**Background**

A household brand that sells online needs a robot vacuum with two spinning mop pads. Its buyers have hard floors with some rugs, and want both cleaned in one run without attending to the robot. It is a mid-priced product: cost matters, but a return costs more than a slightly better part. Volume is 60,000 a year.

**Goals**

- Vacuum a strip at least 130 mm wide and mop one at least 220 mm wide in the same pass.
- Sweep in dust from 45 mm beyond the body's edge.
- Hold at least 200 ml of dust and 100 ml of water.
- Run for 30 minutes with everything at rated load, and drive at 0.3 m/s.
- Cross door sills of 18 mm, met squarely.
- Keep wet pads clear of 6 mm carpet pile.
- Let the owner empty dust, refill water, change pads and clear wound hair without tools.

**Constraints**

- Pass under furniture with 110 mm of clearance, and turn round in a gap of 420 mm; bristles may bend.
- Weigh no more than 4.5 kg with water.
- Run at 14.4 V and draw no more than 75 W at rated load.
- Charge on the brand's existing dock: 20 V, 2 A, from two sprung floor contacts 88.6 mm apart, 52 mm behind the robot's foremost point.
- Sense contact ahead and on both flanks, and stop before stairs.
- Stop every drive when lifted, even if the software hangs.
- Keep fingers from fast-turning parts while the owner empties it; meet IEC 60335-2-2.
- Survive parcel handling in its retail carton.

**Design reasoning**

**What a sill and the supply ask**

The worst drive case is the sill. An estimated 3.9 kg with water weighs 38 N. If two wheels carry it all, each lifts 19 N over an 18 mm edge. With a 35 mm wheel radius the lever is √(35² − 17²) = 30.6 mm, so each wheel needs 0.58 N m.

The rated loads add up: wheels, mops and side brush 5 × 5 W, roller 12 W, blower 28 W, the rest about 8 W. That is 73 W, but the roller's 0.07 N m at 1,400 rpm is 10.3 W at its pulley, so 12 W drawn would take an efficiency of 86%. Small brushed motors reach about 65%, so it draws about 16 W, and the sum is at least 77 W, over the 75 W limit.

**Vacuum first, mop last**

The roller stands near the axle and the pads at the tail, so that dust is gone before the floor is wetted. The caster is in front. Battery and board also lie forward, to balance the water.

| Choice | Taken | Alternative | Why it loses |
|---|---|---|---|
| Roller drive | Motor above, belt at the end | Motor in line | A 47 mm motor for a 12.4 mm belt case cuts the bristles from 152 to under 120 mm; 130 is needed |
| Wheels | Sprung swing arms | Fixed axles | The belly rides on the sill and lifts the wheels off the floor |
| Pads on carpet | One lifted carrier | A lift for each pad | Twice the motors, cams and guides for the same 7 mm |
| Water | Tank along the rear rim | Tank beside the dust | 100 ml of water would leave about 160 ml for dust |
| Pack | 3.2 Ah | 2.5 Ah | 36 Wh / 75 W = 29 minutes |
| Navigation | Laser turret, top at 99 mm | Camera in a flat top | Needs light under furniture |

**Wheels that reach down**

Each arm is a closed gearbox that swings 28° about its motor's axis and lets the axle drop 24.5 mm. The motor's lead leaves 9.6 mm from the pivot and so moves only about 5 mm.

Three spur stages (12:48, 12:50, 12:36) give 50:1. The same gears serve wheels, mops and side brush. At the wheel's 1 N m limit the last stage carries 1 / 0.0144 = 69 N, or 69 / (5.5 × 0.8 × 0.3) ≈ 52 MPa in the small gear's teeth. The second cluster is therefore sintered bronze; the others are plastic. The first cluster's PA6 teeth then carry 22 / (4 × 0.6 × 0.3) = 31 MPa, and the spindle gear the same 69 N; the fatigue life of both has to be tested.

The 19 N wheel load lies 3.5 mm outside two bearings 6 mm apart. The nearer one takes 19 × 9.5 / 6 = 30 N, far below a 6800's static rating of about 0.6 kN.

**Pads that meet, press and lift**

The pads are 128 mm across on axes 124 mm apart, so their piles overlap by 4 mm and leave no dry streak. Their stiff holders are 116 mm and stay 8 mm apart.

Both gearboxes hang on one carrier with 35 mm sleeves on two posts. Springs press it down, and an eccentric with 4.25 mm of throw lifts it. The holder's top then stands at 12.5 mm, just under the 13 mm belly, so there is no room for more lift. Water drips from nozzles fixed in the deck, and the hoses don't move with the carrier. The pump is peristaltic, so the tank can't drain by itself.

**Torque, drive by drive**

| Drive | Need | Available |
|---|---|---|
| Wheel | 0.58 N m on a sill | 0.3 rated, 1.0 peak |
| Mop | 4 N × 0.7 × 0.043 m = 0.12 N m, estimated | 0.2 rated |
| Lift | Up to 0.085 N m, estimated | 0.09 rated, 0.2 peak |
| Roller | Depends on carpet; to be tested | 0.07 rated, 0.17 peak |
| Side brush | 0.05 N m, estimated | 0.2 rated |

**Keeping the caster on the floor**

A full tank and raised pads pull the weight aft. Two steel blocks, 183 g each, stand 129 mm ahead of the axle and add 0.37 × 9.81 × 129 / 130.5 = 3.6 N at the caster. The caster then keeps about 4 N, an estimate to be confirmed by weighing.

**Bumps, stairs and hands**

The bumper slides 3.5 mm, or swings about one of its two posts when a flank is struck, and closes the switch on that side. Its lower strip turns up at the nose to about 20.5 mm.

Three cliff sensors watch the front and flanks. Either wheel's drop switch, the main switch or a watchdog cuts the supply of wheels, roller, side brush, mops, lift and blower without the software. Pump and scanner have a 5 V supply of their own and would run on if the software hung. Their 5 V therefore passes a transistor that the same cut opens; the scanner restarts after each lift. The drop switches act after about half a second, because an arm also swings out for a moment on a sill.

Bars across the blower's eye leave slots under 4 mm while the bin is out. The throat to the roller, 64 × 20 mm, is open then, and no switch senses the bin. A switch that only the bin can press must cut the drives' supply at once. Its place out of a finger's reach, its striker on the bin and its lead to the board have to be worked out.

**Pieces and processes**

At 60,000 a year the plastic pieces repay moulds. Walls are mostly 1.8 to 2.5 mm, with 0.6 to 1° of draft on most of them. Edges where mould halves shut on each other lean 3°.

| Pieces | Material | Process |
|---|---|---|
| Chassis, deck, housing, bumper, guard, mop holders | PC-ABS | Injection moulding |
| Gear cases, arms, hoods, carrier, wheel hubs | PA6-GF30 | Injection moulding; carrier sleeves drilled |
| Top cover, lid, bin, tank, windows | PC | Injection moulding; tank welded |
| Pinions, pulleys, cam, caster fork | Acetal | Injection moulding |
| First clusters; second clusters | PA6; bronze | Injection moulding; sintering |
| Roller core | ABS | Injection moulding, drilled for tufts |
| Tyres, scraper | TPE | Injection moulding; tyres over the hubs |
| Pads, hook tape, gaskets | Fabric, foam | Die cutting |
| Caster stem | C10C steel | Cold heading |
| Counterweights | S235 steel | Sawn and drilled |
| Charging pads | Brass | Stamping |

Motors, blower, scanner, pump, pack, filter, sensors, bearings, belt and screws are bought.

**Wiring that is hard to swap harmfully**

Sockets that take the same plug have the same pins. Pack, dock, fan and roller each have a plug type of their own. With all motors at their limit the robot draws 10.2 A, through 15 A plugs and a 12 A fuse. The pack gives 10 A steadily and 15 A at peak, so the controller must stop a motor that stays at its limit. Scanner and speaker leads have loops, and are plugged in before the housing comes down.

**Assembly and service**

Contacts, windows, sensors, weights and caster go into the chassis first. Wheel modules, roller drive and brush drive follow, then the deck with lift, carrier and pump. Blower, board, upper housing and bumper close the body. Roller, guard, battery, side brush, tank and pads come last, so they are also the first to come off.

**Check against the brief**

The bin switch, the tail sensors and the lower caster fork called for in this text are not in the model below yet. All three hold up its release.

| Target | Verdict |
|---|---|
| Vacuum 130 mm, mop 220 mm | Met: bristles 152, pads 252 |
| 45 mm beyond the edge | Met: 53 |
| 200 ml dust, 100 ml water | Met: about 260; 5,300 mm² × 24 mm ≈ 127 ml |
| 30 minutes | Met on paper: 46 Wh / 75 W = 37; 30 would allow 92 W |
| 0.3 m/s | Met: 100 rpm gives 0.37 |
| 18 mm sill | Missed on paper: wheel torque and nose height suffice, but the edge lies above the 26 mm caster roller's axle. The fork's sloping front must reach lower to lift the roller; how low, and how its lip passes the edge without dropping the roller in front of it, has to be worked out. By friction alone the tyres would need a coefficient of 30.6 / 17 = 1.8 to climb from rest. Their blocks therefore stand in line across the tread, and a square edge enters the 4.15 mm gaps by 4.15 / (17 / 30.6 + 30.6 / 17) = 1.8 mm; staggered rows would bridge each other's gaps. Fork and tread are to be tested |
| 6 mm pile | Pads rise 7, a margin of 1, of which the sleeves' play takes 0.2 × 86 / 35 = 0.5 at the front edge; droop of the wet rims to be tested |
| 110 mm clearance, 420 mm gap | Met: 99 high, 371 turning circle with the side brush's arms |
| 4.5 kg | Met by estimate: 3.9 with water |
| 14.4 V, 75 W | 14.4 V met; 75 W missed on paper: at least 77 W. The blower has to be throttled until the draw measured at rated torque is within 75 W; with every motor at its limit 10.2 A × 14.4 V = 147 W |
| Dock | Met in place and power: pads 88.6 apart, 52 behind the nose; 16.8 V × 1.5 A = 25 W of 40. The height of the dock's contacts has to be asked of the brand: the pads lie 11.6 up |
| Contact, stairs | Provided ahead and on the flanks, to be tested; missed at stairs behind |
| Every drive stops when lifted | Provided without the software, for pump and scanner too; to be tested |
| No tools | Met for bin, tank, pads, roller and side brush. The caster's roller snaps out with its axle; whether fingers can do it is to be tested. A screw would keep the brush from coming off by hand, so its hub hangs on a magnet in the spindle, as the mop holders do; whether that holds on rugs is to be tested |
| Fingers | Blower guarded by slots under 4 mm; missed at the roller, which a finger can reach through the open throat if the robot runs without its bin |
| IEC 60335-2-2 | To be tested, after the bin switch is fitted |
| Parcel handling | Not shown: the carton has to be designed, then drop-tested |
| Mid-priced | Not costed; pieces and moulds have to be priced |

Known trade-off: the bumper's strip is only 17 mm up at the flanks, so a sill met obliquely can stop the robot. Still open: no cliff sensor looks aft, so the robot can back down a staircase onto someone: one must go in the tail on each side of the tank, where room has to be found, for a single one would let the far wheel reach a slanting edge first. The lift motor has little margin at its rated torque: its load has to be measured, and the springs made weaker if it exceeds 0.09 N m. A dropping wheel brushes a tuft of the side brush aside.

design.py (build123d, millimetres) builds the pieces and their assembly, and ends with product, the parts list, where each made piece names the folder of its shop programs. Its other words: bodies: what moves as one, the first standing still; joins: how the copies of a body hold; joints: a tree, each at 0 in the pose drawn; stops: copies that meet at the end of a range; couples: gears, screws, belts and cables; followers: pushed along until they touch; rolls: how it runs on the floor; springs: their two ends; cables: drawn only; order: each copy with the way it comes from, and how far; show: about six seconds of the product at work; along: threaded on before the wire is fixed; limbs: a latch, tab or flap that bends as part of its piece; yearly: how many are made in a year; spec: the ratings, loads, sizes and flows of such a product; drives: what moves each axis. Part 1 of 5:

FILE: design.py
"""Robot vacuum with two spinning mop pads. The nose points to -y, the robot's left is +x."""
import math
from functools import cache

from build123d import *


SIDES = (1, -1)  # left, right

# Mouldings and screws
WALL = 2.5  # chassis and housings
VESSEL, BIN_WALL = 2.5, 2  # tank and bin
THIN = 1.8  # gear cases and inner walls
PLATE = 2  # covers and lids
DRAFT, LEAST_DRAFT = 1, 0.6  # degrees; the second on tall walls
ROOT_R = 1.2  # inside corners of chassis and housing
SHUT_OFF = 3  # degrees; edges along which a mould's halves shut on each other
GAP = 0.3  # seam round a cover
PRESS, LIGHT_PRESS, FIRM_PRESS = 0.04, 0.02, 0.08  # interference of a press fit: usual, on thin pins, in wide seats
BOND = 0.14  # play of a glued seat
RUN = 0.2  # play of a moulded running fit
PILOT, CLEAR, BOSS, SCREW_HEAD = 2.3, 3.2, 6.4, 5.5  # for 2.9 tapping screws
SMALL_PILOT, SMALL_CLEAR, SMALL_BOSS, SMALL_SINK = 1.75, 2.5, 5.2, 4.6  # for 2.2 tapping screws
TINY_PILOT, TINY_BOSS = 1.5, 4.4  # for 1.9 tapping screws

# Body
BODY_R, REAR_R = 175, 172
UNDER = 13  # the flat underside above the floor
FLOOR = UNDER + WALL
RECESS_Z, RAISED = 15.2, 17.4  # the recess of hatch and guard, and the floor over it
ROOT = UNDER - 1  # where walls and bosses start their draft
NOSE_FLAT_R, LEDGE_R, FLANGE_R = 132, 149.5, 159
LEDGE_Z, FLANGE_Z, FLANGE_TOP = 18, 19.5, 21.7
TAIL_FLAT_R, TAIL_EDGE_Z, RIM_Z = 140, 19, 25  # the rear slope and its rim
RIM_R, LAP_Z = 170.1, 20  # the upper housing's skirt laps over the rim
NICHE_ANGLE, NICHE_W = 13, 27  # a gap in the skirt's left flank
NICHE_WALL, NICHE_Z = (166.2, 168.6), 47  # the wall in it carries the main switch
ROCKER, ROCKER_Z, ROCKER_SWING = (12, 13.5, 8.5), 41.5, 12  # the switch's body, its height, and degrees either way
CHEEK = (151.5, -4), (180, 19.6)  # the slanted edge behind each end of the bumper
TAIL_SEAM, TAIL_SEAM_ANGLE = (99, 54), 50  # where mop deck and tank meet the chassis
DECK_UNDER, DECK_Z, TOP_Z, COVER_R = 75.5, 78.5, 81.5, 160  # the upper housing's deck, and the covers on it
APRON_Z = 48, 68  # the inner wall behind the bumper: at the sides, at the nose
WELLS = [(side * x, y) for x, y in ((162, 19), (137, 85), (83.6, -70)) for side in SIDES]  # screw wells
WELL_D, WELL_STEP_Z, WELL_SEAT_Z = 10.6, 22, 64  # depths
RIB_Z = 36  # ribs on the floor
CROSS_RIBS = (-20, -100, 100), (-49, -74, 4), (-78, -52, 4), (-93, -52, 4), (-82, 65.5, 122), (-98, 84, 110), (-114, 72, 85.8)  # y, and from and to along x
LONG_RIBS = (-60, -72, -13), (-40, -93, -13), (-18, -93, -13), (3.5, -93, -13), (30, -33, -13), (56, -33, -13), (85, -28, -13), (-85, -28, -13), (72, -126, -107), (85, -114, -82), (109, -98, -70)  # x, and from and to along y
TAIL_RIBS = ((131, 45.8), (161, 45.8)), ((130.8, 46), (130.8, 66)), ((145, 30), (164, 36))
FLOOR_RIBS = [((x0, y), (x1, y)) for y, x0, x1 in CROSS_RIBS] + [((x, y0), (x, y1)) for x, y0, y1 in LONG_RIBS]
LABEL = -61, 4.5, -95, -20  # recess for the rating plate

# The gear set of wheels, mops and side brush: 50 to 1; z counts from the case's floor
STAGES = (0.5, 12, 48), (0.6, 12, 50), (0.8, 12, 36)  # module, pinion, wheel
SHIFT, BACKLASH = 0.3, 0.16  # of the module; the wheels take the opposite shift
SPANS = [module * (small + large) / 2 for module, small, large in STAGES]
TRAIN = sum(SPANS)
GEAR_ROOMS = 12.7, 13.2, 16.2, 16.2  # free radius round motor, clusters and spindle
CASE_DEPTH, ARM_SEAM = 11, 7
CASE_TOP = CASE_DEPTH + PLATE
PIN_D, PIN_L, PIN_FOOT = 2, 14, -1.2  # the clusters' pins stand in blind holes
PIN_BOSS, SPINDLE_TOP, CLUSTER_GATE = (4, 1.8), 6, (4.5, 0)
SPINDLE_D, SPINDLE_L, HEX, SOCKET = 10, 13.5, 6, 11  # the spindle and its hexagon socket
BEARING_D, BEARING_W, BEARING_SHOULDER, BEARING_CORNER, BEARING_BOSS = 19, 5, 12.9, 0.3, 23  # 6800
BEARING_Z, FELT, FELT_RING = (-5, -11), 2, (BEARING_D + 0.5, SPINDLE_D - 0.5)
MOTOR_D, MOTOR_L, MOTOR_BOSS, MOTOR_SHAFT, MOTOR_SCREWS = 24.4, 30.8, 8, 2, 17  # size 370
MOTOR_REACH, MOTOR_TAP, MOTOR_TAP_DEPTH = 10.5, 3, 3.6

# Drive wheels
WHEEL_D, WHEEL_W, WHEEL_X, AXLE_Y = 70, 18, 114.5, 7.5
RIM_D, TREAD_DEPTH, TREAD_BLOCKS = 60, 2, 18
AXLE_Z = WHEEL_D / 2
ARM_X, PIVOT_Z, DROP = 126.5, 37, 28  # the arm case's floor; pivot height and swing
ARM_TILT = math.degrees(math.asin((PIVOT_Z - AXLE_Z) / TRAIN))
PIVOT_Y = AXLE_Y - TRAIN * math.cos(math.radians(ARM_TILT))
CAP_LUG_R, CAP_LUG_ANGLES, CAP_L = 18.5, (75, 165), 40  # the motor cap
TRUNNIONS = (10, 80.6, 84.3), (8, 139.8, 142.6)  # diameter and reach along x, inboard and outboard
LEAD_R, LEAD_WINDOW = 9.6, (-9.5, 5, 44)  # the motor's lead leaves beside the trunnion; its window in the hood: y from the pivot, and sill
HORN_R, HORN_W, HORN_T = 30, 8, 2.5  # the spring's lever
STRIKER_R, STRIKER_D = 26.9, 3
WHEEL_WELL = (104.7, 44.5), (129.5, 44.5), (129.5, 33), (143.5, 33), (143.5, -38), (139.5, -42), (104.7, -42)
WHEEL_BAY = (104.4, 44.8), (129.8, 44.8), (129.8, 33.3), (143.8, 33.3), (143.8, -37.9), (140, -41.7), (140, -68.5), (112, -68.5), (112, -60.6), (84, -60.6), (84, -29.8), (104.4, -29.8)
HOOD_Z = 61.3
HOOD_SCREWS = ((149.2, 8), (145.5, 8)), ((137.5, 38.7), (137.5, 35)), ((104.5, -66), (104.5, -62.3))  # each with its foot on the bay's wall
WHEEL_SPRING = 7, 0.8, 84  # outside, wire, fitted length

# Caster
CASTER_Y, CASTER_WELL_D, CASTER_ROOF_Z = -123, 50, 35
CASTER_D, CASTER_W, TRAIL = 26, 22, 8
CASTER_AXLE, CASTER_AXLE_L, STEM_D = 3, 30, 5
STEM_FOOT_Z, FORK_TOP_Z, STEM_CLIP_Z = 27.5, 33, 46

# Main roller, guard and floating mouth
ROLLER_X, ROLLER_Y, ROLLER_Z = -5, 13, 21
CORE_D, CORE_L, CORE_BORE, COLLAR_D = 16, 161, 9.6, 21
CORE_NOTCHES = (-15, -4.2), (29, -4.2), (-37, 3.4), (51, 3.4)
TUFTS, TUFT_PITCH, TUFT_TWIST, BRISTLE_ROWS, ROW_ANGLE = 46, 3.3, 55, 3, 80
TUFT_HOLE, TUFT_DEPTH, TUFT_DRILLED, TUFT_START = 2, 3, 4.5, 2.2  # the first of a row stands so far from the middle
BRISTLE_R = ROLLER_Z + 1  # the tips bend on the floor
BLOCK, BLOCK_X = 12, (-96.5, -89.5)  # the bearing block at the idle end
CHAMBER = -96.3, 89.5, -12.5, 41.5
CHAMBER_TOP = 45
THROAT, THROAT_Z = (-32, 32, 14, 34), 49  # the way up into the bin
GUARD = -101, 89, -16.5, 52
GUARD_HOOK_X, GUARD_CATCH_X, CATCH_W, CATCH_Z, CATCH_GRIP = (-50, 40), 49, 10, 21.5, 0.6  # hooks in front, catches behind
CATCH_LEAF = 28, 2.2, 1.2  # a catch stands on a leaf that twists: length, width, and the slit that frees it
SCOOP, SCOOP_Z = (58, 72, 50, 62), 17  # lets a fingertip behind the guard's edge
MOUTH, MOUTH_OPENING, MOUTH_Z = (-92, 82, -11.5, 39.7), (-88.5, 78.5, -7.5, 30.6), 8
MOUTH_PIVOT, MOUTH_PIN, FLOAT = (-9.5, 15.8), 2.4, 6  # y, z; pin; degrees
MOUTH_LUG = 33.3, 38, 15, 17  # y and z of the stop lugs
LIP_SCREWS = [(ROLLER_X + x, 35.3) for x in (-75, -25, 25, 75)]
LIP_Z, LIP_SEAT_Z, SCRAPER_Z, SCRAPER_T, LIP_SPACER = 5, 7.2, 8.3, 1, 3.8
BULGE_W, BULGE_Z = 37.5, 5.2  # the round housing of the driven pulley

# Roller drive: GT2 belt, 6 wide
BELT_X = 91.7  # the belt case's floor
BELT_PITCH, BELT_TEETH, BELT_W, BELT_Z = 2, 77, 6, 1.6
BELT_BACK, BELT_LAND, BELT_TOOTH = 0.376, 0.254, ((0.216, 0.706), (0.481, 0.471), (0.68, 0))
PULLEY_TEETH, BELT_ANGLE, BELT_DEPTH = (40, 14), 128, 8.6
BELT_SCREWS, BELT_EAR_Z = ((79, 8), (79, 22)), 54
PULLEY_SPINDLE = 8.5
BELT_NOTCH = 83, 11.8  # the drive's bearing comes down through the chamber's roof: x, half width
BIG_MOTOR_D, BIG_MOTOR_L, BIG_MOTOR_BOSS, BIG_MOTOR_SHAFT, BIG_MOTOR_SCREWS = 27.7, 47, 10, 2.3, 16  # size 395
BIG_MOTOR_TAP, BELT_TAKE_UP = 2.5, 0.4  # the motor shifts so far either way to set the belt

# Side brush
BRUSH_AT, BRUSH_R, BRUSH_ARM_R, BRUSH_HUB_D, BRUSH_ANGLE = (-104, -101.3), 83, 35, 28, 92.5
DISH_R, DISH_FLAT_R = 41, 22
BRUSH_Z, BRUSH_ARM_Z, BRUSH_FACE_Z = 24, 8.5, 5  # gear case's floor, arms, underside of the hub
BRUSH_FOLD = -45, 25, 120  # the gear train's headings from the spindle
BRUSH_LUGS, BRUSH_EARS = ((-1, 19.6), (34, -24), (-6.5, -20.8)), ((-18, 17), (49, 1), (38, 22))  # from the spindle

# Mops
MOP_X, MOP_Y, PAD_D, PAD_HOLE, PAD_T = 62, 104, 128, 27, 3
HOLDER_D, HOOK_TAPE = 116, (82, 114, 0.5)
MOP_Z, MOP_HEADING = 20.5, 42  # gear case's floor, heading of its train
LIFT, SAG = 7, 1.5  # the pads rise, and follow the floor down
CARRIER_Z = MOP_Z + CASE_DEPTH
MOP_LUGS = (18, 18), (18, -18), (TRAIN + 19.3, 0)
BRIDGE, BRIDGE_X = (113, 121.5), 38
GUIDE_AT, GUIDE_D, GUIDE_Z, GUIDE_L = (41, 126), 5, 24, 45  # shoulder screws 5 x 45, nearly in line with the cam
SLEEVE_D, SLEEVE_TOP, SLEEVE_COLLAR = 8, 60.5, (10.8, 44)  # the carrier's long sleeves; the springs stand round them on a collar
GUIDE_WASHER, INSERT_HOLE, INSERT_L = (10, 5.3, 1), 5, 6  # ISO 7089 M5; the hole for a heat-set insert M4
MOP_SPRING = 10, 0.6, GUIDE_Z + GUIDE_L - GUIDE_WASHER[2] - SLEEVE_COLLAR[1]
CAM_Y, CAM_R, CAM_W, CAM_HUB, LIFT_MOTOR_X = 130, 7, 7, (5.2, 3.5), 6
THROW = (LIFT + SAG) / 2
CAM_Z = CARRIER_Z - SAG - CAM_R + THROW
CAM_TURN = math.degrees(math.acos(1 - SAG / THROW))  # from the cam's stop to where it takes up the carrier
N20_W, N20_H, N20_GEARBOX, N20_SHAFT, N20_FLAT = 12, 10, 9, 3, 2.5
CRADLE_X = LIFT_MOTOR_X + N20_GEARBOX  # a cradle round the can stands behind the gearbox's corners, so that the motor can't slide back
STRAP_X, STRAP_SPAN, STRAP_Z = 12, 21, 25
DECK_R, DECK_SCREW_Z = 149, 25  # the mop deck
DECK_FLOOR_RIBS = ((0, 61), (74, 61)), ((0, 88), (45, 88)), ((0, 112), (40, 112)), ((12, 61), (12, 112)), ((30, 61), (30, 112))
DECK_SCREWS = ((79, 47.8), (79, 57)), ((126.5, 74), (118.7, 80.6))  # each with its foot on the deck
HANGER, HANGER_Z = (41.5, 136.7), 52  # screw wells under the pads hang the deck's tail on the upper housing

TANK_Z, FILLER, FILLER_D = 44, (0, 160.8), 11  # 125 ml
LATCH, LATCH_RAMP, LATCH_ANGLES = 0.8, 50, (42, 62)
HOLD_DOWNS, LATCH_ROOMS = ((35, 40.5), (75, 112), (139.5, 145)), ((40.5, 61), (112, 139.5))  # degrees; the upper housing's rib holds the tank down, but lets its latches rise
PULL, PULL_Z = (159.5, 167, 84, 96), 22.5  # the finger's pocket: radii and angles, and its roof
OUTLET_Y, OUTLET_Z, SPIGOT_D, VALVE_D = 144, 23, 4, 7
BARB_D, BARB_BORE, BARB_L, TUBE_D, TUBE_BORE = 3.2, 1.4, 6, 4.5, 2.5
PUMP_AT, PUMP_Z, PUMP_D, PUMP_L, PUMP_PORTS = (-25, 134.8), 17.1, 18, 40, ((4, 3), (-4, -3))
DRIP_X, DRIP_Y, DRIP_Z = 52, 134, 18
TEE_Y, TEE_Z, HOSE_Z = 116, 53, 71.5

# Bin and air
BIN, BIN_LOW_X = (-85, 85, 1.5, 70), 69.4  # 250 ml beside the filter
BIN_STEP_Y, BIN_LOW_Z, BIN_HIGH_Z, BIN_TOP = 43.5, 24, 51, 75.5
BIN_FUNNEL = 38.4, 33, 39  # the deep part widens forward over the brush chamber: to this y, between these heights
BIN_NOTCH = 73, 28.5, 59.5  # x, y and z of the corner that clears the roller drive's ears
FLAP, FLAP_T, FLAP_ROOT, FLAP_OPEN = (-33, 33, 13, 40, 2), 1, 35, 55  # a rubber flap on the inlet: the air lifts it, and it falls shut
FLAP_PEGS, FLAP_PEG_D = ((22, 37.5), (-22, 37.5)), 2
SEAL, SEAL_W, SEAL_SQUEEZE = 1.5, 3, 0.5  # foam under the bin's lid
BIN_RIM = BIN_TOP - SEAL + SEAL_SQUEEZE
LOOP_Y, LOOP_W, LOOP_T, NUB_W, NUB_Z = (15, 56), 10, 1.4, 5, 64.5  # the lid's loops snap over nubs on the bin
THUMB_LIP = 2.5  # the right pair is pushed off by these, and the lid swings up on the left pair
DETENT_Y, DETENT_Z, DETENT_GRIP = (30, 42), 58, 0.7  # tongues of the upper housing hold the bin down
DETENT_TIP, DETENT_PRELOAD = 0.4, 0.2  # the flat of a tongue's bump; the seated bin keeps the tongue bent so far
WINDOW = -39, 39, 31, 68  # x and z of the filter's window
FILTER_W, FILTER_Y, FILTER_Z = 84, 55.5, (BIN_LOW_Z + BIN_WALL, 72.3)
FOAM, FOAM_SQUEEZE = 3, 1
DUCT_Y, DUCT_DEPTH, DUCT_SCREW, DUCT_EAR_Z = 71.5, 10.3, (52, 77.5), 40
FAN_Z, FAN_D, FAN_W, FAN_EYE, FAN_EAR_X, FAN_EAR_Y = 46, 56, 17, 24, 32, 4
FAN_Y = DUCT_Y + DUCT_DEPTH + FOAM - FOAM_SQUEEZE
GRILLE_BARS, GRILLE_PITCH, GRILLE_BAR = 4, 5, 1.5  # keep fingers from the impeller while the bin is out
EXHAUST = (30.4, 90.7), (60, 90.7), (60, 152)  # the channel from the fan to the vents
VENTS, VENT_X, VENT_PITCH, VENT_W, VENT_Z = 13, 29, 5.5, 3, (57, 71)
EXHAUST_W, EXHAUST_Z, EXHAUST_EAR_Z, EXHAUST_SCREWS = 17, 57.6, 70, ((72, 100), (48, 142))

# Bumper
STRIP_Z, STRIP_TOP, STRIP_R, BUMPER_TOP, BUMP = 17, 19.2, 154, 78, 3.5
BUMPER_WALL = 3.5  # at its foot
BUMPER_END = (152, -11), (180, 6)
BUMPER_SCREW_R, BUMPER_SCREW_ANGLES = 168.3, (23.8, 51.6, 84.5)  # degrees from the nose
TAB_Z = FLANGE_TOP + GAP
RAMP_R, RAMP_ANGLE, RAMP_BLEND = 280, 13, 40  # the strip's nose turns up as a cone, and rides onto a threshold of 20
RAMP_AXIS = 0, 120  # lies aft, so that the ramp runs out toward the flanks
SEAM_RISE = RAMP_R + 3, RAMP_R + 10  # the strip's seam with the bumper rises between these radii, beyond the chassis's reach
BUMPER_POST, POST_D, POST_PLAY = (100, -125), 4, 1.5  # struck on one side, the bumper swings about the other side's post; their slots have play inboard
BUMPER_SPRING, SPRING_SEAT, SPRING_PEG = (6, 0.5, 15), (27, -153.8, 27), 4.2
SPRING_WINDOW = SPRING_PEG + 1  # the room under a peg, at the height of its axis
BUMPER_TAB = 14, 20, -154.5  # x and the inner end of the tab that meets the stop
BUMP_SWITCH, BUMP_SWITCH_Z, BUMP_STRIKER = (80, -139), FLANGE_TOP + 3, (72, 74.5)
BUMP_YAW = math.degrees(math.asin(BUMP / (BUMPER_POST[0] + BUMP_STRIKER[1])))
BUMP_MIDDLE = BUMPER_POST[0] * math.sin(math.radians(BUMP_YAW))  # how far its middle has then given
VISOR = 38, 58, 69  # half width and height of the infrared window
VISOR_GATE = VISOR[0] - 2, (VISOR[1] + VISOR[2]) / 2, 168.4  # a pad on its back

# Sensors, battery and contacts
CLIFFS = (0, -153.2, 0), (146.5, -49.2, 71.5), (-146.5, -49.2, -71.5)  # x, y, angle
CLIFF_WINDOW, CLIFF_SENSOR = (23, 6.5, 1.2), (18, 6, 9)
CARPET_AT, CARPET_D, CARPET_Z = (-42.7, -144.6), 15, 23
WALL_SENSOR_AT, WALL_SENSOR_PEG, WALL_SENSOR_Z = (-152, -14), (-152, -22), 34
SWITCH_L, SWITCH_T, SWITCH_PITCH, SWITCH_PIN = 12.8, 5.8, 6.5, 2  # subminiature microswitch
LEVER_AT, LEVER_L, LEVER_REST, LEVER_SWING = (-5.4, 5.3), 12.8, 15, 16
LEVER_PRESSED = 5.3  # from the switch's holes to what holds its lever down flat; it switches at 6.8
HATCH, HATCH_SCREWS = (8, 77, -109, GUARD[2] - GAP), ((13.7, -96.5), (13.7, -33.5))
HATCH_CATCH_Y, HATCH_SEAT_Z = (-95, -28), 16.5
HATCH_GATE, GATE_ROOM = (HATCH[0], (HATCH[2] + HATCH[3]) / 2), (1.2, 6)  # the chassis stands back from the hatch's gate
BATTERY_BAY, BATTERY_TOP, BATTERY_LEAD_Y = (24, 64, -105, -34), 53.1, -98
PACK_PLUG, PACK_PLUG_AT, ALCOVE = (5.4, 22, 13.4), (69.4, -73), (62, 74.4, -108, -48)  # an MR30 pair lies beside the pack, under the hatch
PLUG_SHAFT = 6, 16  # the harness's plug passes up through the alcove's roof
BATTERY_PAD = -14, 14, -25, 25, 3
CELL_D, PACK_L = 18.6, 69  # four 18650 cells in a sleeve
CONTACT_AT, CONTACT, CONTACT_T, CONTACT_BEND, CONTACT_LIP = (44.3, -122.8), (22, 17), 0.4, 0.35, 2
SEAT, SEAT_Z = (33, 26), 12
WEIGHT, WEIGHT_AT, WEIGHT_Z, WEIGHT_WEB, WEIGHT_BORE = (28, 25, 35), (42, -121.5), 21, 3.5, 7  # two steel blocks keep the caster down when the tank is full and the pads are up

# Top side and board
SCANNER_Y, SCANNER_Z, SCANNER_EAR_R, SCANNER_EAR_Z = -54, 63, 36, 70
TURRET_D, TURRET_TOP, TURRET_POST_R = 72, 99, 31.5
HINGE_Y, HINGE_Z, KNUCKLE_X, KNUCKLE_W, LID_OPEN = -8, 78.2, 60, 37, 100
HINGE_PIN, HINGE_PIN_L, KNUCKLE_FILLET = 3, 45, 3
LID_Y, LID_R = HINGE_Y + 8, COVER_R - 0.8
COVER_PEGS, PEG_D = ((80, -18), (-80, -18), (0, -136)), 4
PEG_SLIP = 1  # each peg's slot is so much longer either way, and points at the middle between the first two
KEY_AT, KEY_D, KEY_H, TACT_H = (14, -120), 13, 5.2, 13
DECK_RIBS = ((0, -144), (70, -144)), ((40, -144), (40, -72)), ((40, -72), (78, -72)), ((150, -12), (150, 48)), ((93, 20), (93, 48)), ((92.3, 48), (150, 48))
COMPUTER_AT, COMPUTER, COMPUTER_Z = (-12, -71), (52, 40), 37
SPEAKER_AT, SPEAKER_D = (97, -102), 28
BOARD_Z, BOARD_T = 59, 1.6
BOARD_TOP = BOARD_Z + BOARD_T
BOARD = (-64, -19), (-64, -134), (-38, -154), (38, -154), (66, -134), (66, -52), (38, -52), (38, -76), (24, -91), (-24, -91), (-38, -76), (-38, -19)
BOARD_SCREWS = (19, -133), (-19, -133), (-14, -104), (47, -98), (47, -72)
BOARD_RIBS = (-50, -42), (-48, -66), (-48, -106), (62.5, -116)
PLUG_SERIES = {"JST PH": (2, 7.6, 4.8, 2, 2), "JST XH": (2.5, 11.5, 6.1, 2, 3), "Molex PicoBlade": (1.25, 5.5, 3.5, 2, 1), "MR30": (3.5, 14.5, 5.3, 6, 15)}  # pitch, depth, height, the plug's overhang, amperes
PLUGS = {  # series and poles; sockets that take the same plug have the same pins, so that a swap does no harm
    **{f"Connector {poles}": ("JST PH", poles) for poles in (2, 3, 4, 5, 6)},
    "Roller connector": ("JST XH", 2), "Dock connector": ("JST XH", 3), "Fan connector": ("JST XH", 4), "Small connector": ("Molex PicoBlade", 2), "Pack connector": ("MR30", 3),
}
SOCKETS = {  # plug, the place of its mouth on the board's edge, the way that it faces
    "battery": ("Pack connector", (66, -98), 0), "charger": ("Dock connector", (0, -154), -90), "roller": ("Roller connector", (43, -52), 90), "fan": ("Fan connector", (-45, -19), 90),
    "pump": ("Small connector", (-56, -19), 90), "speaker": ("Small connector", (66, -110.5), 0),
    "left mop": ("Connector 2", (66, -86), 0), "right mop": ("Connector 2", (-64, -52), 180), "side brush": ("Connector 2", (-64, -116), 180),
    "main switch": ("Connector 3", (66, -77), 0), "left drop": ("Connector 3", (66, -66), 0), "right drop": ("Connector 3", (-64, -62), 180),
    "left bump": ("Connector 3", (56.9, -140.5), -54.5), "right bump": ("Connector 3", (-56.2, -140), -127.6),
    "front cliff": ("Connector 4", (12, -154), -90), "left cliff": ("Connector 4", (47.1, -147.5), -54.5), "right cliff": ("Connector 4", (-64, -126), 180),
    "carpet": ("Connector 4", (-12, -154), -90), "wall": ("Connector 4", (-46.5, -147.5), -127.6),
    "scanner": ("Connector 5", (-38, -40), 0), "computer": ("Connector 5", (-38, -59), 0),
    "left wheel": ("Connector 6", (55, -52), 90), "right wheel": ("Connector 6", (-64, -40), 180), "lift": ("Connector 6", (66, -122), 0),
}


# Sketches
def polar(r, angle, about=(0, 0)):
    return about[0] + r * math.cos(math.radians(angle)), about[1] + r * math.sin(math.radians(angle))


def heading_of(start, end):
    return math.degrees(math.atan2(end[1] - start[1], end[0] - start[0]))


def disc(d, at=(0, 0)):
    with BuildSketch() as sketch:
        with Locations(at):
            Circle(d / 2)
    return sketch.sketch


def ring(outer, inner, at=(0, 0)):
    return disc(outer, at) - disc(inner, at)


def rect(x0, x1, y0, y1, r=0):
    with BuildSketch() as sketch:
        with Locations(((x0 + x1) / 2, (y0 + y1) / 2)):
            RectangleRounded(abs(x1 - x0), abs(y1 - y0), r) if r else Rectangle(abs(x1 - x0), abs(y1 - y0))
    return sketch.sketch


def patch(at, size, r=0):
    """A rectangle about its middle."""
    return rect(at[0] - size[0] / 2, at[0] + size[0] / 2, at[1] - size[1] / 2, at[1] + size[1] / 2, r)


def wider(box, by):
    return box[0] - by, box[1] + by, box[2] - by, box[3] + by


def outline(*points, r=0):
    """A closed outline. A point with a third number is reached by an arc of that radius, clockwise if positive; r rounds all corners."""
    with BuildSketch() as sketch:
        with BuildLine():
            for start, end in zip(points, points[1:] + points[:1]):
                RadiusArc(start[:2], end[:2], end[2]) if len(end) == 3 else Line(start[:2], end)
        make_face()
        if r:
            fillet(sketch.vertices(), r)
    return sketch.sketch


def hull(*circles):
    """The outline of a band drawn tight round circles (x, y, radius)."""
    touching = [max(circles, key=lambda c: polar(c[0], k + 0.5)[0] + polar(c[1], k + 0.5)[1] + c[2]) for k in range(360)]
    order = [c for c, before in zip(touching, touching[-1:] + touching) if c != before]
    leaves = [math.degrees(math.atan2(b[1] - a[1], b[0] - a[0]) - math.acos((a[2] - b[2]) / math.dist(a[:2], b[:2]))) for a, b in zip(order, order[1:] + order[:1])]
    with BuildSketch() as sketch:
        with BuildLine():
            for k, (circle, after) in enumerate(zip(order, order[1:] + order[:1])):
                CenterArc(circle[:2], circle[2], leaves[k - 1], (leaves[k] - leaves[k - 1]) % 360)
                Line(polar(circle[2], leaves[k], circle), polar(after[2], leaves[k], after))
        make_face()
    return sketch.sketch


def slot(start, end, d):
    return hull((*start, d / 2), (*end, d / 2))


def oblong(length, width):
    return slot(((width - length) / 2, 0), ((length - width) / 2, 0), width)


def rib(start, end, t):
    return Location(start, heading_of(start, end)) * rect(0, math.dist(start, end), -t / 2, t / 2)


def sector(r0, r1, start, end):
    return ring(2 * r1, 2 * r0) & outline((0, 0), polar(2 * r1, start), polar(2 * r1, (start + end) / 2), polar(2 * r1, end))


def hexagon(across):
    return outline(*[polar(across / math.sqrt(3), 60 * k) for k in range(6)])


def grown(sketch, by):
    return Face(sketch.face().outer_wire().offset_2d(by, kind=Kind.INTERSECTION))


def pair(*sketches):
    """Sketches with their mirror images on the robot's other side."""
    return [half for sketch in sketches for half in (sketch, sketch.mirror(Plane.YZ))]


def both(*points):
    return [(side * x, *rest) for x, *rest in points for side in SIDES]


# Features
def lean(depth, draft=LEAST_DRAFT):
    """How far a wall comes in over a depth."""
    return depth * math.tan(math.radians(draft))


def drafted(sketches, z0, z1, draft=DRAFT):
    """The extrusions of sketches from z0 to z1, narrowing by their draft."""
    out = []
    for face in (face for sketch in (sketches if isinstance(sketches, list) else [sketches]) for face in sketch.faces()):
        solid = Solid.extrude(face.moved(Location((0, 0, z0))), (0, 0, z1 - z0))
        walls = [wall for wall in solid.faces() if abs(wall.normal_at().Z) < 0.5]
        out.append(solid.draft(walls, Plane((0, 0, z0), z_dir=(0, 0, z1 - z0)), draft) if draft else solid)
    return out


def corners(shape, way):
    """The sharp edges of a shape: its outside corners if way is 1, its inside corners if it is -1."""
    normals, found = {}, ShapeList()
    for face in shape.faces():
        for edge in face.edges():
            normal = face.normal_at(edge @ 0.5)
            if edge in normals and way * normal.cross(normals[edge]).dot(edge % 0.5) > 0.3:
                found.append(edge)
            normals[edge] = normal
    return found


def roots(shape, z):
    """The inside corners where walls stand on a level."""
    return corners(shape, -1).filter_by_position(Axis.Z, z - 0.01, z + 0.01)


def rounded(solid, mouth, outside, inside=0):
    """A solid with these radii on its outside and inside corners; the rim at the height of its mouth stays sharp."""
    for r, way in sorted(((outside, 1), (inside, -1)), reverse=True):
        edges = [edge for edge in corners(solid, way) if abs(edge.center().Z - mouth) > 0.01] if r else []
        solid = solid.solid().fillet(r, edges) if edges else solid
    return solid


def pad(sketches, z0, z1, draft=DRAFT):
    add(drafted(sketches, z0, z1, draft))


def pocket(sketches, z0, z1, draft=DRAFT):
    add(drafted(sketches, z0, z1, draft), mode=Mode.SUBTRACT)


def holes(points, d, z0, z1, draft=0):
    pocket([disc(d, at) for at in points], z0, z1, draft)


def pilots(points, d, mouth, end):
    """Cored holes for tapping screws; their draft brings them to d where the thread grips."""
    holes(points, d + 0.1, mouth, end, LEAST_DRAFT)


def bosses(points, d, z0, z1, draft=LEAST_DRAFT):
    pad([disc(d, at) for at in points], z0, z1, draft)


def feature(solid, mode):
    """Adds or cuts a solid at each active location."""
    return solid if mode == Mode.PRIVATE else add(solid, mode=mode)


def turned(*profile, mode=Mode.ADD):
    """A profile (r, z) revolved about z."""
    return feature(revolve(Plane.XZ * outline(*profile), Axis.Z, mode=Mode.PRIVATE), mode)


def along_x(sketch, x0, x1, mode=Mode.ADD):
    """A sketch (y, z) extruded along x."""
    return feature(extrude(Plane.YZ.offset(x0) * sketch, x1 - x0, dir=(1, 0, 0), mode=Mode.PRIVATE), mode)


def along_y(sketch, y0, y1, mode=Mode.ADD):
    """A sketch (x, z) extruded along y."""
    return feature(extrude(Plane.XZ.offset(-y0) * sketch, y1 - y0, dir=(0, 1, 0), mode=Mode.PRIVATE), mode)


def lead_in(d, z, inward, size=0.4):
    """Chamfers the mouth of a bore at z; inward is 1 if the bore runs up from there."""
    turned((0, z), (d / 2 + size, z), (d / 2 - size, z + 2 * size * inward), (0, z + 2 * size * inward), mode=Mode.SUBTRACT)


def catch(z0, slope):
    """A snap arm that rises from z0 at a cover's edge, y = 0, and hooks toward +y over a wall of the chassis. With a slope of 1 a pull frees it."""
    hook, tip = CATCH_Z + 0.04, GAP + CATCH_GRIP
    section = outline((-1.25, z0), (0, z0), (0.1, hook - (GAP - 0.1) * slope), (tip, hook + CATCH_GRIP * slope), (tip, hook + 0.8), (-0.1, hook + 2.3), (-0.9, hook + 2.3))
    add(along_x(section, -CATCH_W, CATCH_W, Mode.PRIVATE) & drafted(patch((0, 0), (CATCH_W, CATCH_W)), UNDER, hook + 3, SHUT_OFF)[0])


def switch_seat(at, side, z):
    """A peg and a pilot hole for a microswitch that lies at z; the peg is on the given side."""
    bosses([(at[0] + side * SWITCH_PITCH / 2, at[1])], SWITCH_PIN - 0.1, z - 1, z + 3, 0)
    pilots([(at[0] - side * SWITCH_PITCH / 2, at[1])], TINY_PILOT, z, z - 4.3)


def hex_stem(z0, length):
    """The hexagon that enters a spindle's socket, with a lead-in."""
    pad(hexagon(HEX - RUN / 2), z0, z0 + length - 0.8, LEAST_DRAFT)
    pad(hexagon(HEX - RUN / 2 - 2 * lean(length - 0.8)), z0 + length - 0.8, z0 + length, 15)


def mirrored(piece, plane):
    with BuildPart() as other:
        add(piece.mirror(plane))
    return other.part


def tube(outer, inner, length):
    """A plain ring or sleeve that stands on z = 0."""
    with BuildPart() as sleeve:
        pad(ring(outer, inner), 0, length, 0)
    return sleeve.part


# The underside, as profiles (r, z) from the middle outward
NOSE_SKIN = (0, UNDER), (NOSE_FLAT_R, UNDER), (LEDGE_R - 3, LEDGE_Z, -25), (LEDGE_R, LEDGE_Z), (LEDGE_R + 0.1, FLANGE_Z), (BODY_R + 10, FLANGE_Z)
NOSE_INSIDE = (0, FLOOR), (NOSE_FLAT_R, FLOOR), (LEDGE_R - 2.2, FLANGE_TOP, -22), (FLANGE_R, FLANGE_TOP)
TAIL_SKIN = (0, UNDER), (TAIL_FLAT_R, UNDER), (REAR_R - 2, TAIL_EDGE_Z), (REAR_R + 3, TAIL_EDGE_Z + 5), (BODY_R + 10, TAIL_EDGE_Z + 5)
TAIL_INSIDE = (0, FLOOR), (TAIL_FLAT_R, FLOOR), (RIM_R - 2.1, TAIL_EDGE_Z + PLATE), (RIM_R - 2, RIM_Z), (RIM_R - 0.1, RIM_Z), (RIM_R, TAIL_EDGE_Z)
DISH = (0, FLANGE_Z), (DISH_FLAT_R, FLANGE_Z), (DISH_R + 1, ROOT, 31)
DISH_INSIDE = (0, FLANGE_TOP), (DISH_FLAT_R, FLANGE_TOP), (DISH_R + 4, ROOT, 33)
BUMPER_SCREWS = both(*[polar(BUMPER_SCREW_R, angle - 90) for angle in BUMPER_SCREW_ANGLES])
CLIFF_PLACES = [Location((x, y), angle) for x, y, angle in CLIFFS]
GUARD_HOOKS = [Location((x, GUARD[2]), 180) for x in GUARD_HOOK_X]
GUARD_CATCHES = [Location(at) for at in both((GUARD_CATCH_X, GUARD[3]))]
NICHE = Rot(0, 0, NICHE_ANGLE)
HATCH_CATCHES = [Location((HATCH[1], y), -90) for y in HATCH_CATCH_Y]
BRUSH_SCREWS = [(BRUSH_AT[0] + x, BRUSH_AT[1] + y) for x, y in BRUSH_EARS]
COMPUTER_HOLES = [(way * (COMPUTER[0] / 2 - 4), way * (COMPUTER[1] / 2 - 4)) for way in SIDES]
COMPUTER_SCREWS = [(COMPUTER_AT[0] + x, COMPUTER_AT[1] + y) for x, y in COMPUTER_HOLES]
ALCOVE_TOP = UNDER + PLATE + PACK_PLUG[2] + GAP
FLOAT_STOP_Z = MOUTH_PIVOT[1] + polar(MOUTH_LUG[1] - MOUTH_PIVOT[0], FLOAT)[1] + polar(MOUTH_LUG[3] - MOUTH_PIVOT[1], FLOAT)[0]


def below(profile, plan=None):
    """All that lies under a profile of the underside, within an outline."""
    solid = turned(*profile, (profile[-1][0], 0), (0, 0), mode=Mode.PRIVATE)
    return solid & drafted(plan, -1, TOP_Z, 0)[0] if plan else solid


def nose_plan():
    return rect(-200, 200, -200, CHEEK[0][1])


def tail_plan(inset=0):
    (x0, y0), (x1, y1) = CHEEK
    return outline((-x0, y0 + inset), (x0, y0 + inset), (x1, y1 + inset), (x1, 200), (-x1, 200), (-x1, y1 + inset))


def mop_plan():
    """The part of the tail that mop deck and tank fill."""
    corner = polar(150, TAIL_SEAM_ANGLE, TAIL_SEAM)
    return outline((-TAIL_SEAM[0], TAIL_SEAM[1]), TAIL_SEAM, corner, (corner[0], 210), (-corner[0], 210), (-corner[0], corner[1]))


def cheek_walls(inner_x, outer_r):
    return pair((tail_plan() - tail_plan(2.6)) & disc(2 * outer_r) & rect(inner_x, 200, -20, 40))


def chamber_profile(wall):
    y0, y1 = CHAMBER[2] - wall, CHAMBER[3] + wall
    half, rise = (y1 - y0) / 2 - 0.2, CHAMBER_TOP + wall - ROLLER_Z
    r = (half**2 + rise**2) / (2 * rise)
    shoulder = polar(r, 40, ((y0 + y1) / 2, ROLLER_Z + rise - r))  # the rear wall is a ramp up to the throat
    return outline((y0, ROOT), (y0 + 0.2, ROLLER_Z), (*shoulder, r), (y1 - 0.2, ROLLER_Z + 2), (y1, ROOT))


def bulge(y0, y1, z):
    """The circle that leaves the underside at y0 and y1 and reaches down to z: its middle and diameter."""
    r = (((y1 - y0) / 2) ** 2 + (UNDER - z) ** 2) / (2 * (UNDER - z))
    return ((y0 + y1) / 2, z + r), 2 * r


def trough(seam=0):
    """The inside of the driven pulley's round housing (y, z), less a seam."""
    centre, d = bulge(ROLLER_Y - BULGE_W / 2, ROLLER_Y + BULGE_W / 2, BULGE_Z)
    return disc(d - 2 * (PLATE + seam), centre) & rect(-50, 50, 0, FLOOR + 0.5)


def alcove():
    """Room for the pack's plug, and for its leads to the board and to the pack."""
    x, y = PACK_PLUG_AT
    return patch((x, y), (PACK_PLUG[0] + 0.6, PACK_PLUG[1] + 0.6)) + patch((x, BATTERY_LEAD_Y), PLUG_SHAFT) + rect(x - 1.6, x + 1.6, BATTERY_LEAD_Y, y) + rect(ALCOVE[0], x + 1.6, y + PACK_PLUG[1] / 2 + 2, ALCOVE[3] - 2) + rect(x - 1.6, x + 1.6, y, ALCOVE[3] - 2)


def chamber_side():
    """All that lies inboard of the brush chamber's open end, which leans."""
    x = CHAMBER[1]
    return along_y(outline((-200, 0), (x + lean(RECESS_Z, SHUT_OFF), 0), (x - lean(TOP_Z - RECESS_Z, SHUT_OFF), TOP_Z), (-200, TOP_Z)), -200, 200, Mode.PRIVATE)


def spring_window():
    """The flange is open under the peg of each bumper spring: the window's section (x, z)."""
    x, y, z = SPRING_SEAT
    foot, top = [SPRING_WINDOW / 2 + lean(z - level, SHUT_OFF) for level in (LEDGE_Z, FLANGE_TOP + 1)]
    return outline((x - foot, LEDGE_Z), (x + foot, LEDGE_Z), (x + top, FLANGE_TOP + 1), (x - top, FLANGE_TOP + 1))


def floor_at(x, y):
    """About how high the underside lies at a boss."""
    r, dish = math.hypot(x, y), math.dist((x, y), BRUSH_AT)
    slope = 0.35 * (r - NOSE_FLAT_R) if y < CHEEK[0][1] else 0.2 * (r - TAIL_FLAT_R)
    return min(FLANGE_Z, UNDER + max(0, slope, 0.6 * (DISH_R - dish)))

@cache
def make_chassis():
    x0, x1, y0, y1 = CHAMBER
    bay = outline(*WHEEL_BAY)
    centre, d = bulge(ROLLER_Y - BULGE_W / 2, ROLLER_Y + BULGE_W / 2, BULGE_Z)
    brush_boss_z = BRUSH_Z + CASE_DEPTH
    window_z = LEDGE_Z + CLIFF_WINDOW[2]
    stop_y = BUMP_SWITCH[1] - LEVER_PRESSED
    tie = Location(polar(CASTER_WELL_D / 2 + 3.2, 38, (0, CASTER_Y)), 38)
    inboard = chamber_side()

    def chamber(wall):
        return along_x(chamber_profile(wall), x0 - 5, x1 + 5, Mode.PRIVATE) & drafted(rect(x0 - wall, x1 + 5, y0 - 5, y1 + 5), ROOT, TOP_Z, LEAST_DRAFT)[0] & inboard

    with BuildPart() as chassis:
        # Floor, with all that rises from it
        tail = below(TAIL_INSIDE)
        add([below(NOSE_INSIDE, nose_plan()), tail.fillet(ROOT_R, corners(tail, -1)) & drafted(tail_plan(), -1, TOP_Z, 0)[0]])
        add(drafted(rect(GUARD[0] - 2.3, x1 + 5, GUARD[2] - 2.3, TAIL_SEAM[1] + 0.1) + rect(*wider(HATCH, 2.3)), ROOT, RAISED)[0] & inboard)
        add(chamber(WALL))
        add(rounded(drafted(rect(*wider(BATTERY_BAY, WALL), 5), ROOT, BATTERY_TOP + WALL, LEAST_DRAFT)[0], ROOT, WALL + ROOT_R))
        fillet(roots(chassis.part, RAISED), ROOT_R)
        add(rounded(drafted(disc(CASTER_WELL_D + 2 * WALL, (0, CASTER_Y)), ROOT, CASTER_ROOF_Z + WALL, LEAST_DRAFT)[0], ROOT, WALL + ROOT_R))
        pad(cheek_walls(145, RIM_R - 1), ROOT, RIM_Z, LEAST_DRAFT)
        add((Pos(BRUSH_AT) * below(DISH_INSIDE)) & drafted(disc(2 * FLANGE_R - 6), 0, TOP_Z, 0)[0])
        pad(pair(grown(bay, PLATE) - bay), ROOT, PIVOT_Z, LEAST_DRAFT)
        pad(pair(*[rect(start, end, PIVOT_Y - d_ / 2 - 3, PIVOT_Y + d_ / 2 + 3) for d_, start, end in TRUNNIONS[:1]]), ROOT, PIVOT_Z, LEAST_DRAFT)
        pad(pair(*[disc(BOSS, at) + rib(at, polar(1, heading_of(at, foot), foot), BOSS) for at, foot in HOOD_SCREWS]), ROOT, PIVOT_Z, LEAST_DRAFT)
        pad(rect(GUARD[0] - 2.3, x0 - 1, ROLLER_Y - BLOCK / 2 - 2.4, ROLLER_Y + BLOCK / 2 + 2.4), ROOT, ROLLER_Z + BLOCK / 2 + WALL, LEAST_DRAFT)
        pad(rect(*wider(THROAT, 2.6), 5), ROLLER_Z + 8, THROAT_Z, LEAST_DRAFT)
        bosses(BELT_SCREWS, BOSS, CHAMBER_TOP - 5, BELT_EAR_Z)
        pad(rect(*ALCOVE, 2), ROOT, ALCOVE_TOP + PLATE, LEAST_DRAFT)
        pad(tie * patch((0, 0), (4.5, 8)), ROOT, CASTER_ROOF_Z + WALL, LEAST_DRAFT)  # ties the well to the battery's bay
        bosses(WELLS, WELL_D + 3.2, ROOT, WELL_STEP_Z + PLATE)
        bosses(WELLS, WELL_D + 0.8, WELL_STEP_Z, WELL_SEAT_Z + 4)
        bosses([CARPET_AT], CARPET_D + 4.6, ROOT, CARPET_Z + 7)
        pad([place * oblong(CLIFF_SENSOR[0] + 2.6, CLIFF_SENSOR[1] + 2.6) for place in CLIFF_PLACES], FLANGE_Z + 1, window_z + 7, LEAST_DRAFT)
        bosses(BRUSH_SCREWS, BOSS, ROOT, brush_boss_z)
        bosses(both(*[at for at, foot in DECK_SCREWS]), BOSS, ROOT, DECK_SCREW_Z)
        bosses([WALL_SENSOR_AT], BOSS, ROOT, WALL_SENSOR_Z)
        bosses([WALL_SENSOR_PEG], TINY_BOSS, ROOT, WALL_SENSOR_Z)
        bosses([WALL_SENSOR_PEG], SMALL_CLEAR - RUN, WALL_SENSOR_Z - 1, WALL_SENSOR_Z + PLATE, 0)
        bosses(COMPUTER_SCREWS, BOSS, ROOT, COMPUTER_Z)
        bosses(HATCH_SCREWS, 10, ROOT, HATCH_SEAT_Z + PLATE)
        bosses(HATCH_SCREWS, SMALL_BOSS, HATCH_SEAT_Z, HATCH_SEAT_Z + 7)
        pad([place * rect(-7, 7, GAP, GAP + 1.7) for place in GUARD_HOOKS + GUARD_CATCHES + HATCH_CATCHES], FLOOR + 1, CATCH_Z, 0)
        pad([patch(at, (8, 2.2)) for at in BOARD_RIBS], ROOT, BOARD_Z, LEAST_DRAFT)
        pad([rib(*ends, 1.7) for ends in FLOOR_RIBS] + pair(*[rib(*ends, 1.7) for ends in TAIL_RIBS]), ROOT + 2, RIB_Z, LEAST_DRAFT)
        pad(sector(LEDGE_R - 2.6, LEDGE_R - 0.4, -57, -30.5), FLANGE_TOP - 1, RIB_Z, LEAST_DRAFT)  # a fence behind the bumper, where the side brush's drive doesn't stiffen the edge
        pad(pair(patch((25, 48), (2, 8))), FLOOR + 1, BIN_LOW_Z)  # the bin stands on these
        pad(pair(rect(24, 26, CHAMBER[3] - 2, BIN_STEP_Y + 0.5)), BIN_LOW_Z - 4, BIN_LOW_Z + 8, LEAST_DRAFT)  # and these keep it against its gasket
        pad(pair(rect(*wider(SCOOP, PLATE))), ROOT, SCOOP_Z + PLATE)
        pad(NICHE * rect(*NICHE_WALL, -NICHE_W / 2 - 3.5, NICHE_W / 2 + 3.5), ROOT, NICHE_Z, LEAST_DRAFT)
        pocket(NICHE * patch((NICHE_WALL[0], 0), (8, ROCKER[1] + 2 * RUN)), NICHE_Z, ROCKER_Z - ROCKER[2] / 2, LEAST_DRAFT)  # the main switch drops in
        bosses(BOARD_SCREWS[:3], SMALL_BOSS + 0.4, CASTER_ROOF_Z, BOARD_Z)
        bosses(BOARD_SCREWS[3:], SMALL_BOSS + 0.4, BATTERY_TOP, BOARD_Z)

        # The skin, and what stands out of it
        add([below(NOSE_SKIN, nose_plan()), below(TAIL_SKIN, rect(-200, 200, CHEEK[0][1], 200))], mode=Mode.SUBTRACT)
        pocket(mop_plan(), 0, TOP_Z, 0)
        pad([place * rect(-17, 17, -6, 7, 5) for place in CLIFF_PLACES] + pair(disc(21, CARPET_AT) - disc(2 * LEDGE_R - 8)), FLANGE_TOP, LEDGE_Z, 0)
        pad([place * oblong(CLIFF_WINDOW[0] + 3, CLIFF_WINDOW[1] + 3) for place in CLIFF_PLACES], LEDGE_Z + 1, LEDGE_Z - 0.8)
        add(Pos(BRUSH_AT) * below(DISH), mode=Mode.SUBTRACT)
        bosses([BRUSH_AT], BRUSH_HUB_D + 5.4, FLANGE_TOP, FLANGE_Z - 2.5)
        pad(pair(patch(CONTACT_AT, SEAT, 3.5)), FLANGE_Z, FLOOR, 0)
        pad(pair(patch(CONTACT_AT, SEAT, 3.5)), FLOOR, UNDER)
        pad(pair(patch(CONTACT_AT, (SEAT[0] - 0.4, SEAT[1] - 0.4), 3.3)), UNDER, SEAT_Z, 55)  # bevel
        pocket(pair(patch(CONTACT_AT, (SEAT[0] - 5, SEAT[1] - 5), 1)), FLANGE_TOP + 1, SEAT_Z + WALL, LEAST_DRAFT)
        cradles = [patch((WEIGHT_AT[0] + way * 6, WEIGHT_AT[1]), (1.7, WEIGHT[1] + 5)) for way in SIDES]
        pad(pair(*cradles, disc(BOSS, WEIGHT_AT)), SEAT_Z + WALL - 0.5, WEIGHT_Z + 5, LEAST_DRAFT)
        pocket(pair(patch(WEIGHT_AT, (WEIGHT[0] - 4, WEIGHT[1] + 0.4))), WEIGHT_Z + 6, WEIGHT_Z)
        add(along_x(disc(d, centre) & rect(-50, 50, 0, FLOOR - 1), x1, WHEEL_WELL[0][0], Mode.PRIVATE) - inboard)

        # Seats of the bumper's posts, springs and switches
        pad(pair(patch((BUMPER_POST[0] - 1, BUMPER_POST[1] + 1), (11, 12), 2), rect(BUMP_STRIKER[0] - 2, BUMP_SWITCH[0] + 6, stop_y, BUMP_SWITCH[1] + 3, 1)), FLANGE_Z, FLANGE_TOP, 0)
        pad(pair(rect(BUMP_STRIKER[0] - 1, BUMP_STRIKER[1] + 1, stop_y, BUMP_SWITCH[1])), FLANGE_Z + 1, BUMP_SWITCH_Z - GAP, 0)  # stops the striker
        pad(pair(patch((SPRING_SEAT[0], SPRING_SEAT[1] + 1.2), (9, 2.4))), FLANGE_Z + 1, SPRING_SEAT[2] + 4, 0)
        pad(pair(rect(*BUMPER_TAB[:2], BUMPER_TAB[2] + BUMP, BUMPER_TAB[2] + BUMP + 3)), FLANGE_Z + 1, TAB_Z + PLATE, 0)
        along_y(Sketch(pair(disc(SPRING_PEG, SPRING_SEAT[::2]))), SPRING_SEAT[1] - 3.5, SPRING_SEAT[1] + 1)
        bosses(both(*[(BUMP_SWITCH[0] + way * SWITCH_PITCH / 2, BUMP_SWITCH[1]) for way in SIDES]), TINY_BOSS, FLANGE_Z + 1, BUMP_SWITCH_Z)
        for at, side in zip(both(BUMP_SWITCH), SIDES):
            switch_seat(at, side, BUMP_SWITCH_Z)
        (x, y), r = BUMPER_POST, POST_D / 2
        pocket(pair(rect(x - r - POST_PLAY, x + r + RUN, y - r, y + r + 2 * BUMP_MIDDLE + RUN)), LEDGE_Z, FLANGE_TOP + 1, 0)
        along_y(Sketch(pair(spring_window())), SPRING_SEAT[1] - 6, SPRING_SEAT[1], Mode.SUBTRACT)
        pocket(pair(sector(LEDGE_R + 0.4, STRIP_R + 1, -68.6, -65.6)), UNDER, FLANGE_TOP + 1, 0)
        pocket(pair(*[sector(LEDGE_R + 0.4, STRIP_R + 1, *ends) for ends in ((-58, -53), (-11.8, -7.5))]), LEDGE_Z, FLANGE_Z + 0.7, 0)  # steps in the flange

        # Recesses and wells from below
        pocket(rect(*LABEL, 2), ROOT, UNDER + 0.4, 0)
        pocket([rect(*wider(GUARD, GAP), 7.3), rect(*wider(HATCH, GAP), 6.3) + rect(HATCH[0] - GAP, HATCH[1] + GAP, -30, 0) + patch(HATCH_GATE, GATE_ROOM)], ROOT, RECESS_Z, 0)
        add(chamber(0), mode=Mode.SUBTRACT)
        pocket([rect(*THROAT, 3), rect(BELT_NOTCH[0] - GAP, x1 + 3, ROLLER_Y - BELT_NOTCH[1] - GAP, ROLLER_Y + BELT_NOTCH[1] + GAP)], ROLLER_Z, THROAT_Z + 1, LEAST_DRAFT)
        add(rounded(drafted(rect(*BATTERY_BAY, 3), ROOT, BATTERY_TOP, LEAST_DRAFT)[0], ROOT, ROOT_R), mode=Mode.SUBTRACT)
        pocket(tie * slot((0, -1.2), (0, 1.2), 2.6), ROOT + 2, CASTER_ROOF_Z, LEAST_DRAFT)
        pocket(alcove(), ROOT + 2, ALCOVE_TOP, LEAST_DRAFT)
        pocket(patch((PACK_PLUG_AT[0], BATTERY_LEAD_Y), PLUG_SHAFT), ALCOVE_TOP - 1, ALCOVE_TOP + PLATE + 1, 0)
        add(rounded(drafted(disc(CASTER_WELL_D, (0, CASTER_Y)), ROOT - 1, CASTER_ROOF_Z, LEAST_DRAFT)[0], ROOT - 1, ROOT_R), mode=Mode.SUBTRACT)
        with Locations((0, CASTER_Y)):
            lead_in(CASTER_WELL_D, UNDER, 1, 0.8)
        pocket(pair(rect(*SCOOP, 2)), ROOT, SCOOP_Z)
        holes(WELLS, WELL_D, ROOT, WELL_STEP_Z, LEAST_DRAFT)
        holes(WELLS, WELL_D - 2.6, WELL_STEP_Z, WELL_SEAT_Z, LEAST_DRAFT)
        holes(WELLS, BOSS + 0.4, WELL_SEAT_Z + 5, WELL_SEAT_Z + PLATE)
        holes(WELLS, CLEAR, WELL_SEAT_Z - 1, WELL_SEAT_Z + 3)
        holes(HATCH_SCREWS, 7.4, ROOT, HATCH_SEAT_Z)
        pocket(pair(outline(*WHEEL_WELL, r=1)), 0, FLANGE_TOP + 1, 0)
        pocket([place * rect(-6, 6, -1.9, GAP) for place in GUARD_HOOKS + GUARD_CATCHES + HATCH_CATCHES], UNDER + 1, RAISED + 1, 0)
        holes([BRUSH_AT], BRUSH_HUB_D + 2, ROOT, FLANGE_TOP + 1, LEAST_DRAFT)
        holes([CARPET_AT], CARPET_D, ROOT, CARPET_Z, LEAST_DRAFT)
        holes([CARPET_AT], CARPET_D + 1 + BOND, CARPET_Z, CARPET_Z + 8)
        pocket([place * oblong(*CLIFF_WINDOW[:2]) for place in CLIFF_PLACES], UNDER, window_z, 0)
        pocket([place * patch((0, CLIFF_WINDOW[1] / 2), (5, 2.6)) for place in CLIFF_PLACES], UNDER, LEDGE_Z + 0.5, 0)  # a notch to prise each window out
        pocket([place * oblong(CLIFF_SENSOR[0] + BOND, CLIFF_SENSOR[1] + BOND) for place in CLIFF_PLACES], window_z, PIVOT_Z + 1, 0)
        pocket(pair(*[patch((CONTACT_AT[0] + way * (CONTACT[0] / 2 - 0.6), CONTACT_AT[1]), (1.4, CONTACT[1] + 0.4)) for way in SIDES]), ROOT - 1, FLOOR, 0)

        # Inside the brush chamber: the seat of the roller's block, and the stops of the mouth
        roof = along_x(chamber_profile(1), x0 - 1, x1, Mode.PRIVATE)
        ribs = drafted([rect(x0 - 1, BLOCK_X[1] - 2.7, ROLLER_Y + way * (BLOCK / 2 - 0.2), ROLLER_Y + way * (BLOCK / 2 + 2.2)) for way in SIDES], CHAMBER_TOP + 1, FLOOR, LEAST_DRAFT)
        ribs += drafted(rect(x0 - 1, BLOCK_X[1] - 2.7, ROLLER_Y - 1, ROLLER_Y + 1), CHAMBER_TOP + 1, ROLLER_Z + BLOCK / 2 + 0.1, LEAST_DRAFT)
        for start, end in ((x0 - 1, MOUTH[0] - 1.2), (MOUTH[1] + 1, MOUTH[1] + 3.4)):
            ribs += drafted(rect(start, end, y0 - 2, MOUTH_PIVOT[0] + 2), CHAMBER_TOP, MOUTH_PIVOT[1] + MOUTH_PIN / 2 + 0.15, LEAST_DRAFT)
            ribs += drafted(rect(start, end, MOUTH_LUG[0] + 2, y1 + 2), CHAMBER_TOP, FLOAT_STOP_Z, LEAST_DRAFT)
        add([piece & roof for piece in ribs])
        pocket(rect(GUARD[0] - 0.1, x0 + 1, ROLLER_Y - BLOCK / 2 - 0.25, ROLLER_Y + BLOCK / 2 + 0.25), UNDER + 1, ROLLER_Z + BLOCK / 2 + 0.1, LEAST_DRAFT)
        along_x(trough(), x1 - 1, WHEEL_BAY[0][0] - PLATE - 0.1, Mode.SUBTRACT)

        # Bearings of the caster and the wheel arms, and pilot holes
        bosses([(0, CASTER_Y)], STEM_D + 5, CASTER_ROOF_Z + 1, FORK_TOP_Z + 1)
        bosses([(0, CASTER_Y)], STEM_D + 5, CASTER_ROOF_Z + 1, STEM_CLIP_Z)
        holes([(0, CASTER_Y)], STEM_D + RUN, FORK_TOP_Z, STEM_CLIP_Z + 1)
        with Locations((0, CASTER_Y)):
            lead_in(STEM_D + RUN, FORK_TOP_Z + 1, 1)
        add([along_x(disc(size + RUN, (PIVOT_Y, PIVOT_Z)), side * (start - 1), side * (end + 0.5), Mode.PRIVATE) for size, start, end in TRUNNIONS for side in SIDES], mode=Mode.SUBTRACT)
        on_floor = [(at, PIVOT_Z) for at in both(*[at for at, foot in HOOD_SCREWS])] + [(at, brush_boss_z) for at in BRUSH_SCREWS]
        for at, top in on_floor + [(at, DECK_SCREW_Z) for at in both(DECK_SCREWS[1][0])] + [(WALL_SENSOR_AT, WALL_SENSOR_Z)]:
            pilots([at], PILOT, top, floor_at(*at) + 2)
        pilots(both(DECK_SCREWS[0][0]), PILOT, DECK_SCREW_Z, FLOOR + 1)
        pilots(COMPUTER_SCREWS, PILOT, COMPUTER_Z, RAISED)
        pilots(both(WEIGHT_AT), PILOT, WEIGHT_Z, SEAT_Z + PLATE)
        pilots(BELT_SCREWS, PILOT, BELT_EAR_Z, CHAMBER_TOP + 0.8)
        pilots(BOARD_SCREWS[:3], SMALL_PILOT, BOARD_Z, CASTER_ROOF_Z + WALL + 2)
        pilots(BOARD_SCREWS[3:], SMALL_PILOT, BOARD_Z, BATTERY_TOP + 0.7)
        pilots(HATCH_SCREWS, SMALL_PILOT, HATCH_SEAT_Z, HATCH_SEAT_Z + 6)
    return chassis.part


def deck_ears():
    """The mop deck's ears with all that lies under them; their flanks lean."""
    width = BOSS - 2 * lean(PLATE, SHUT_OFF)
    plans = [rib(polar(-0.6, heading_of(foot, at), foot), at, width) + disc(width, at) for at, foot in DECK_SCREWS]
    return drafted(pair(*plans), DECK_SCREW_Z + PLATE, ROOT, -SHUT_OFF)
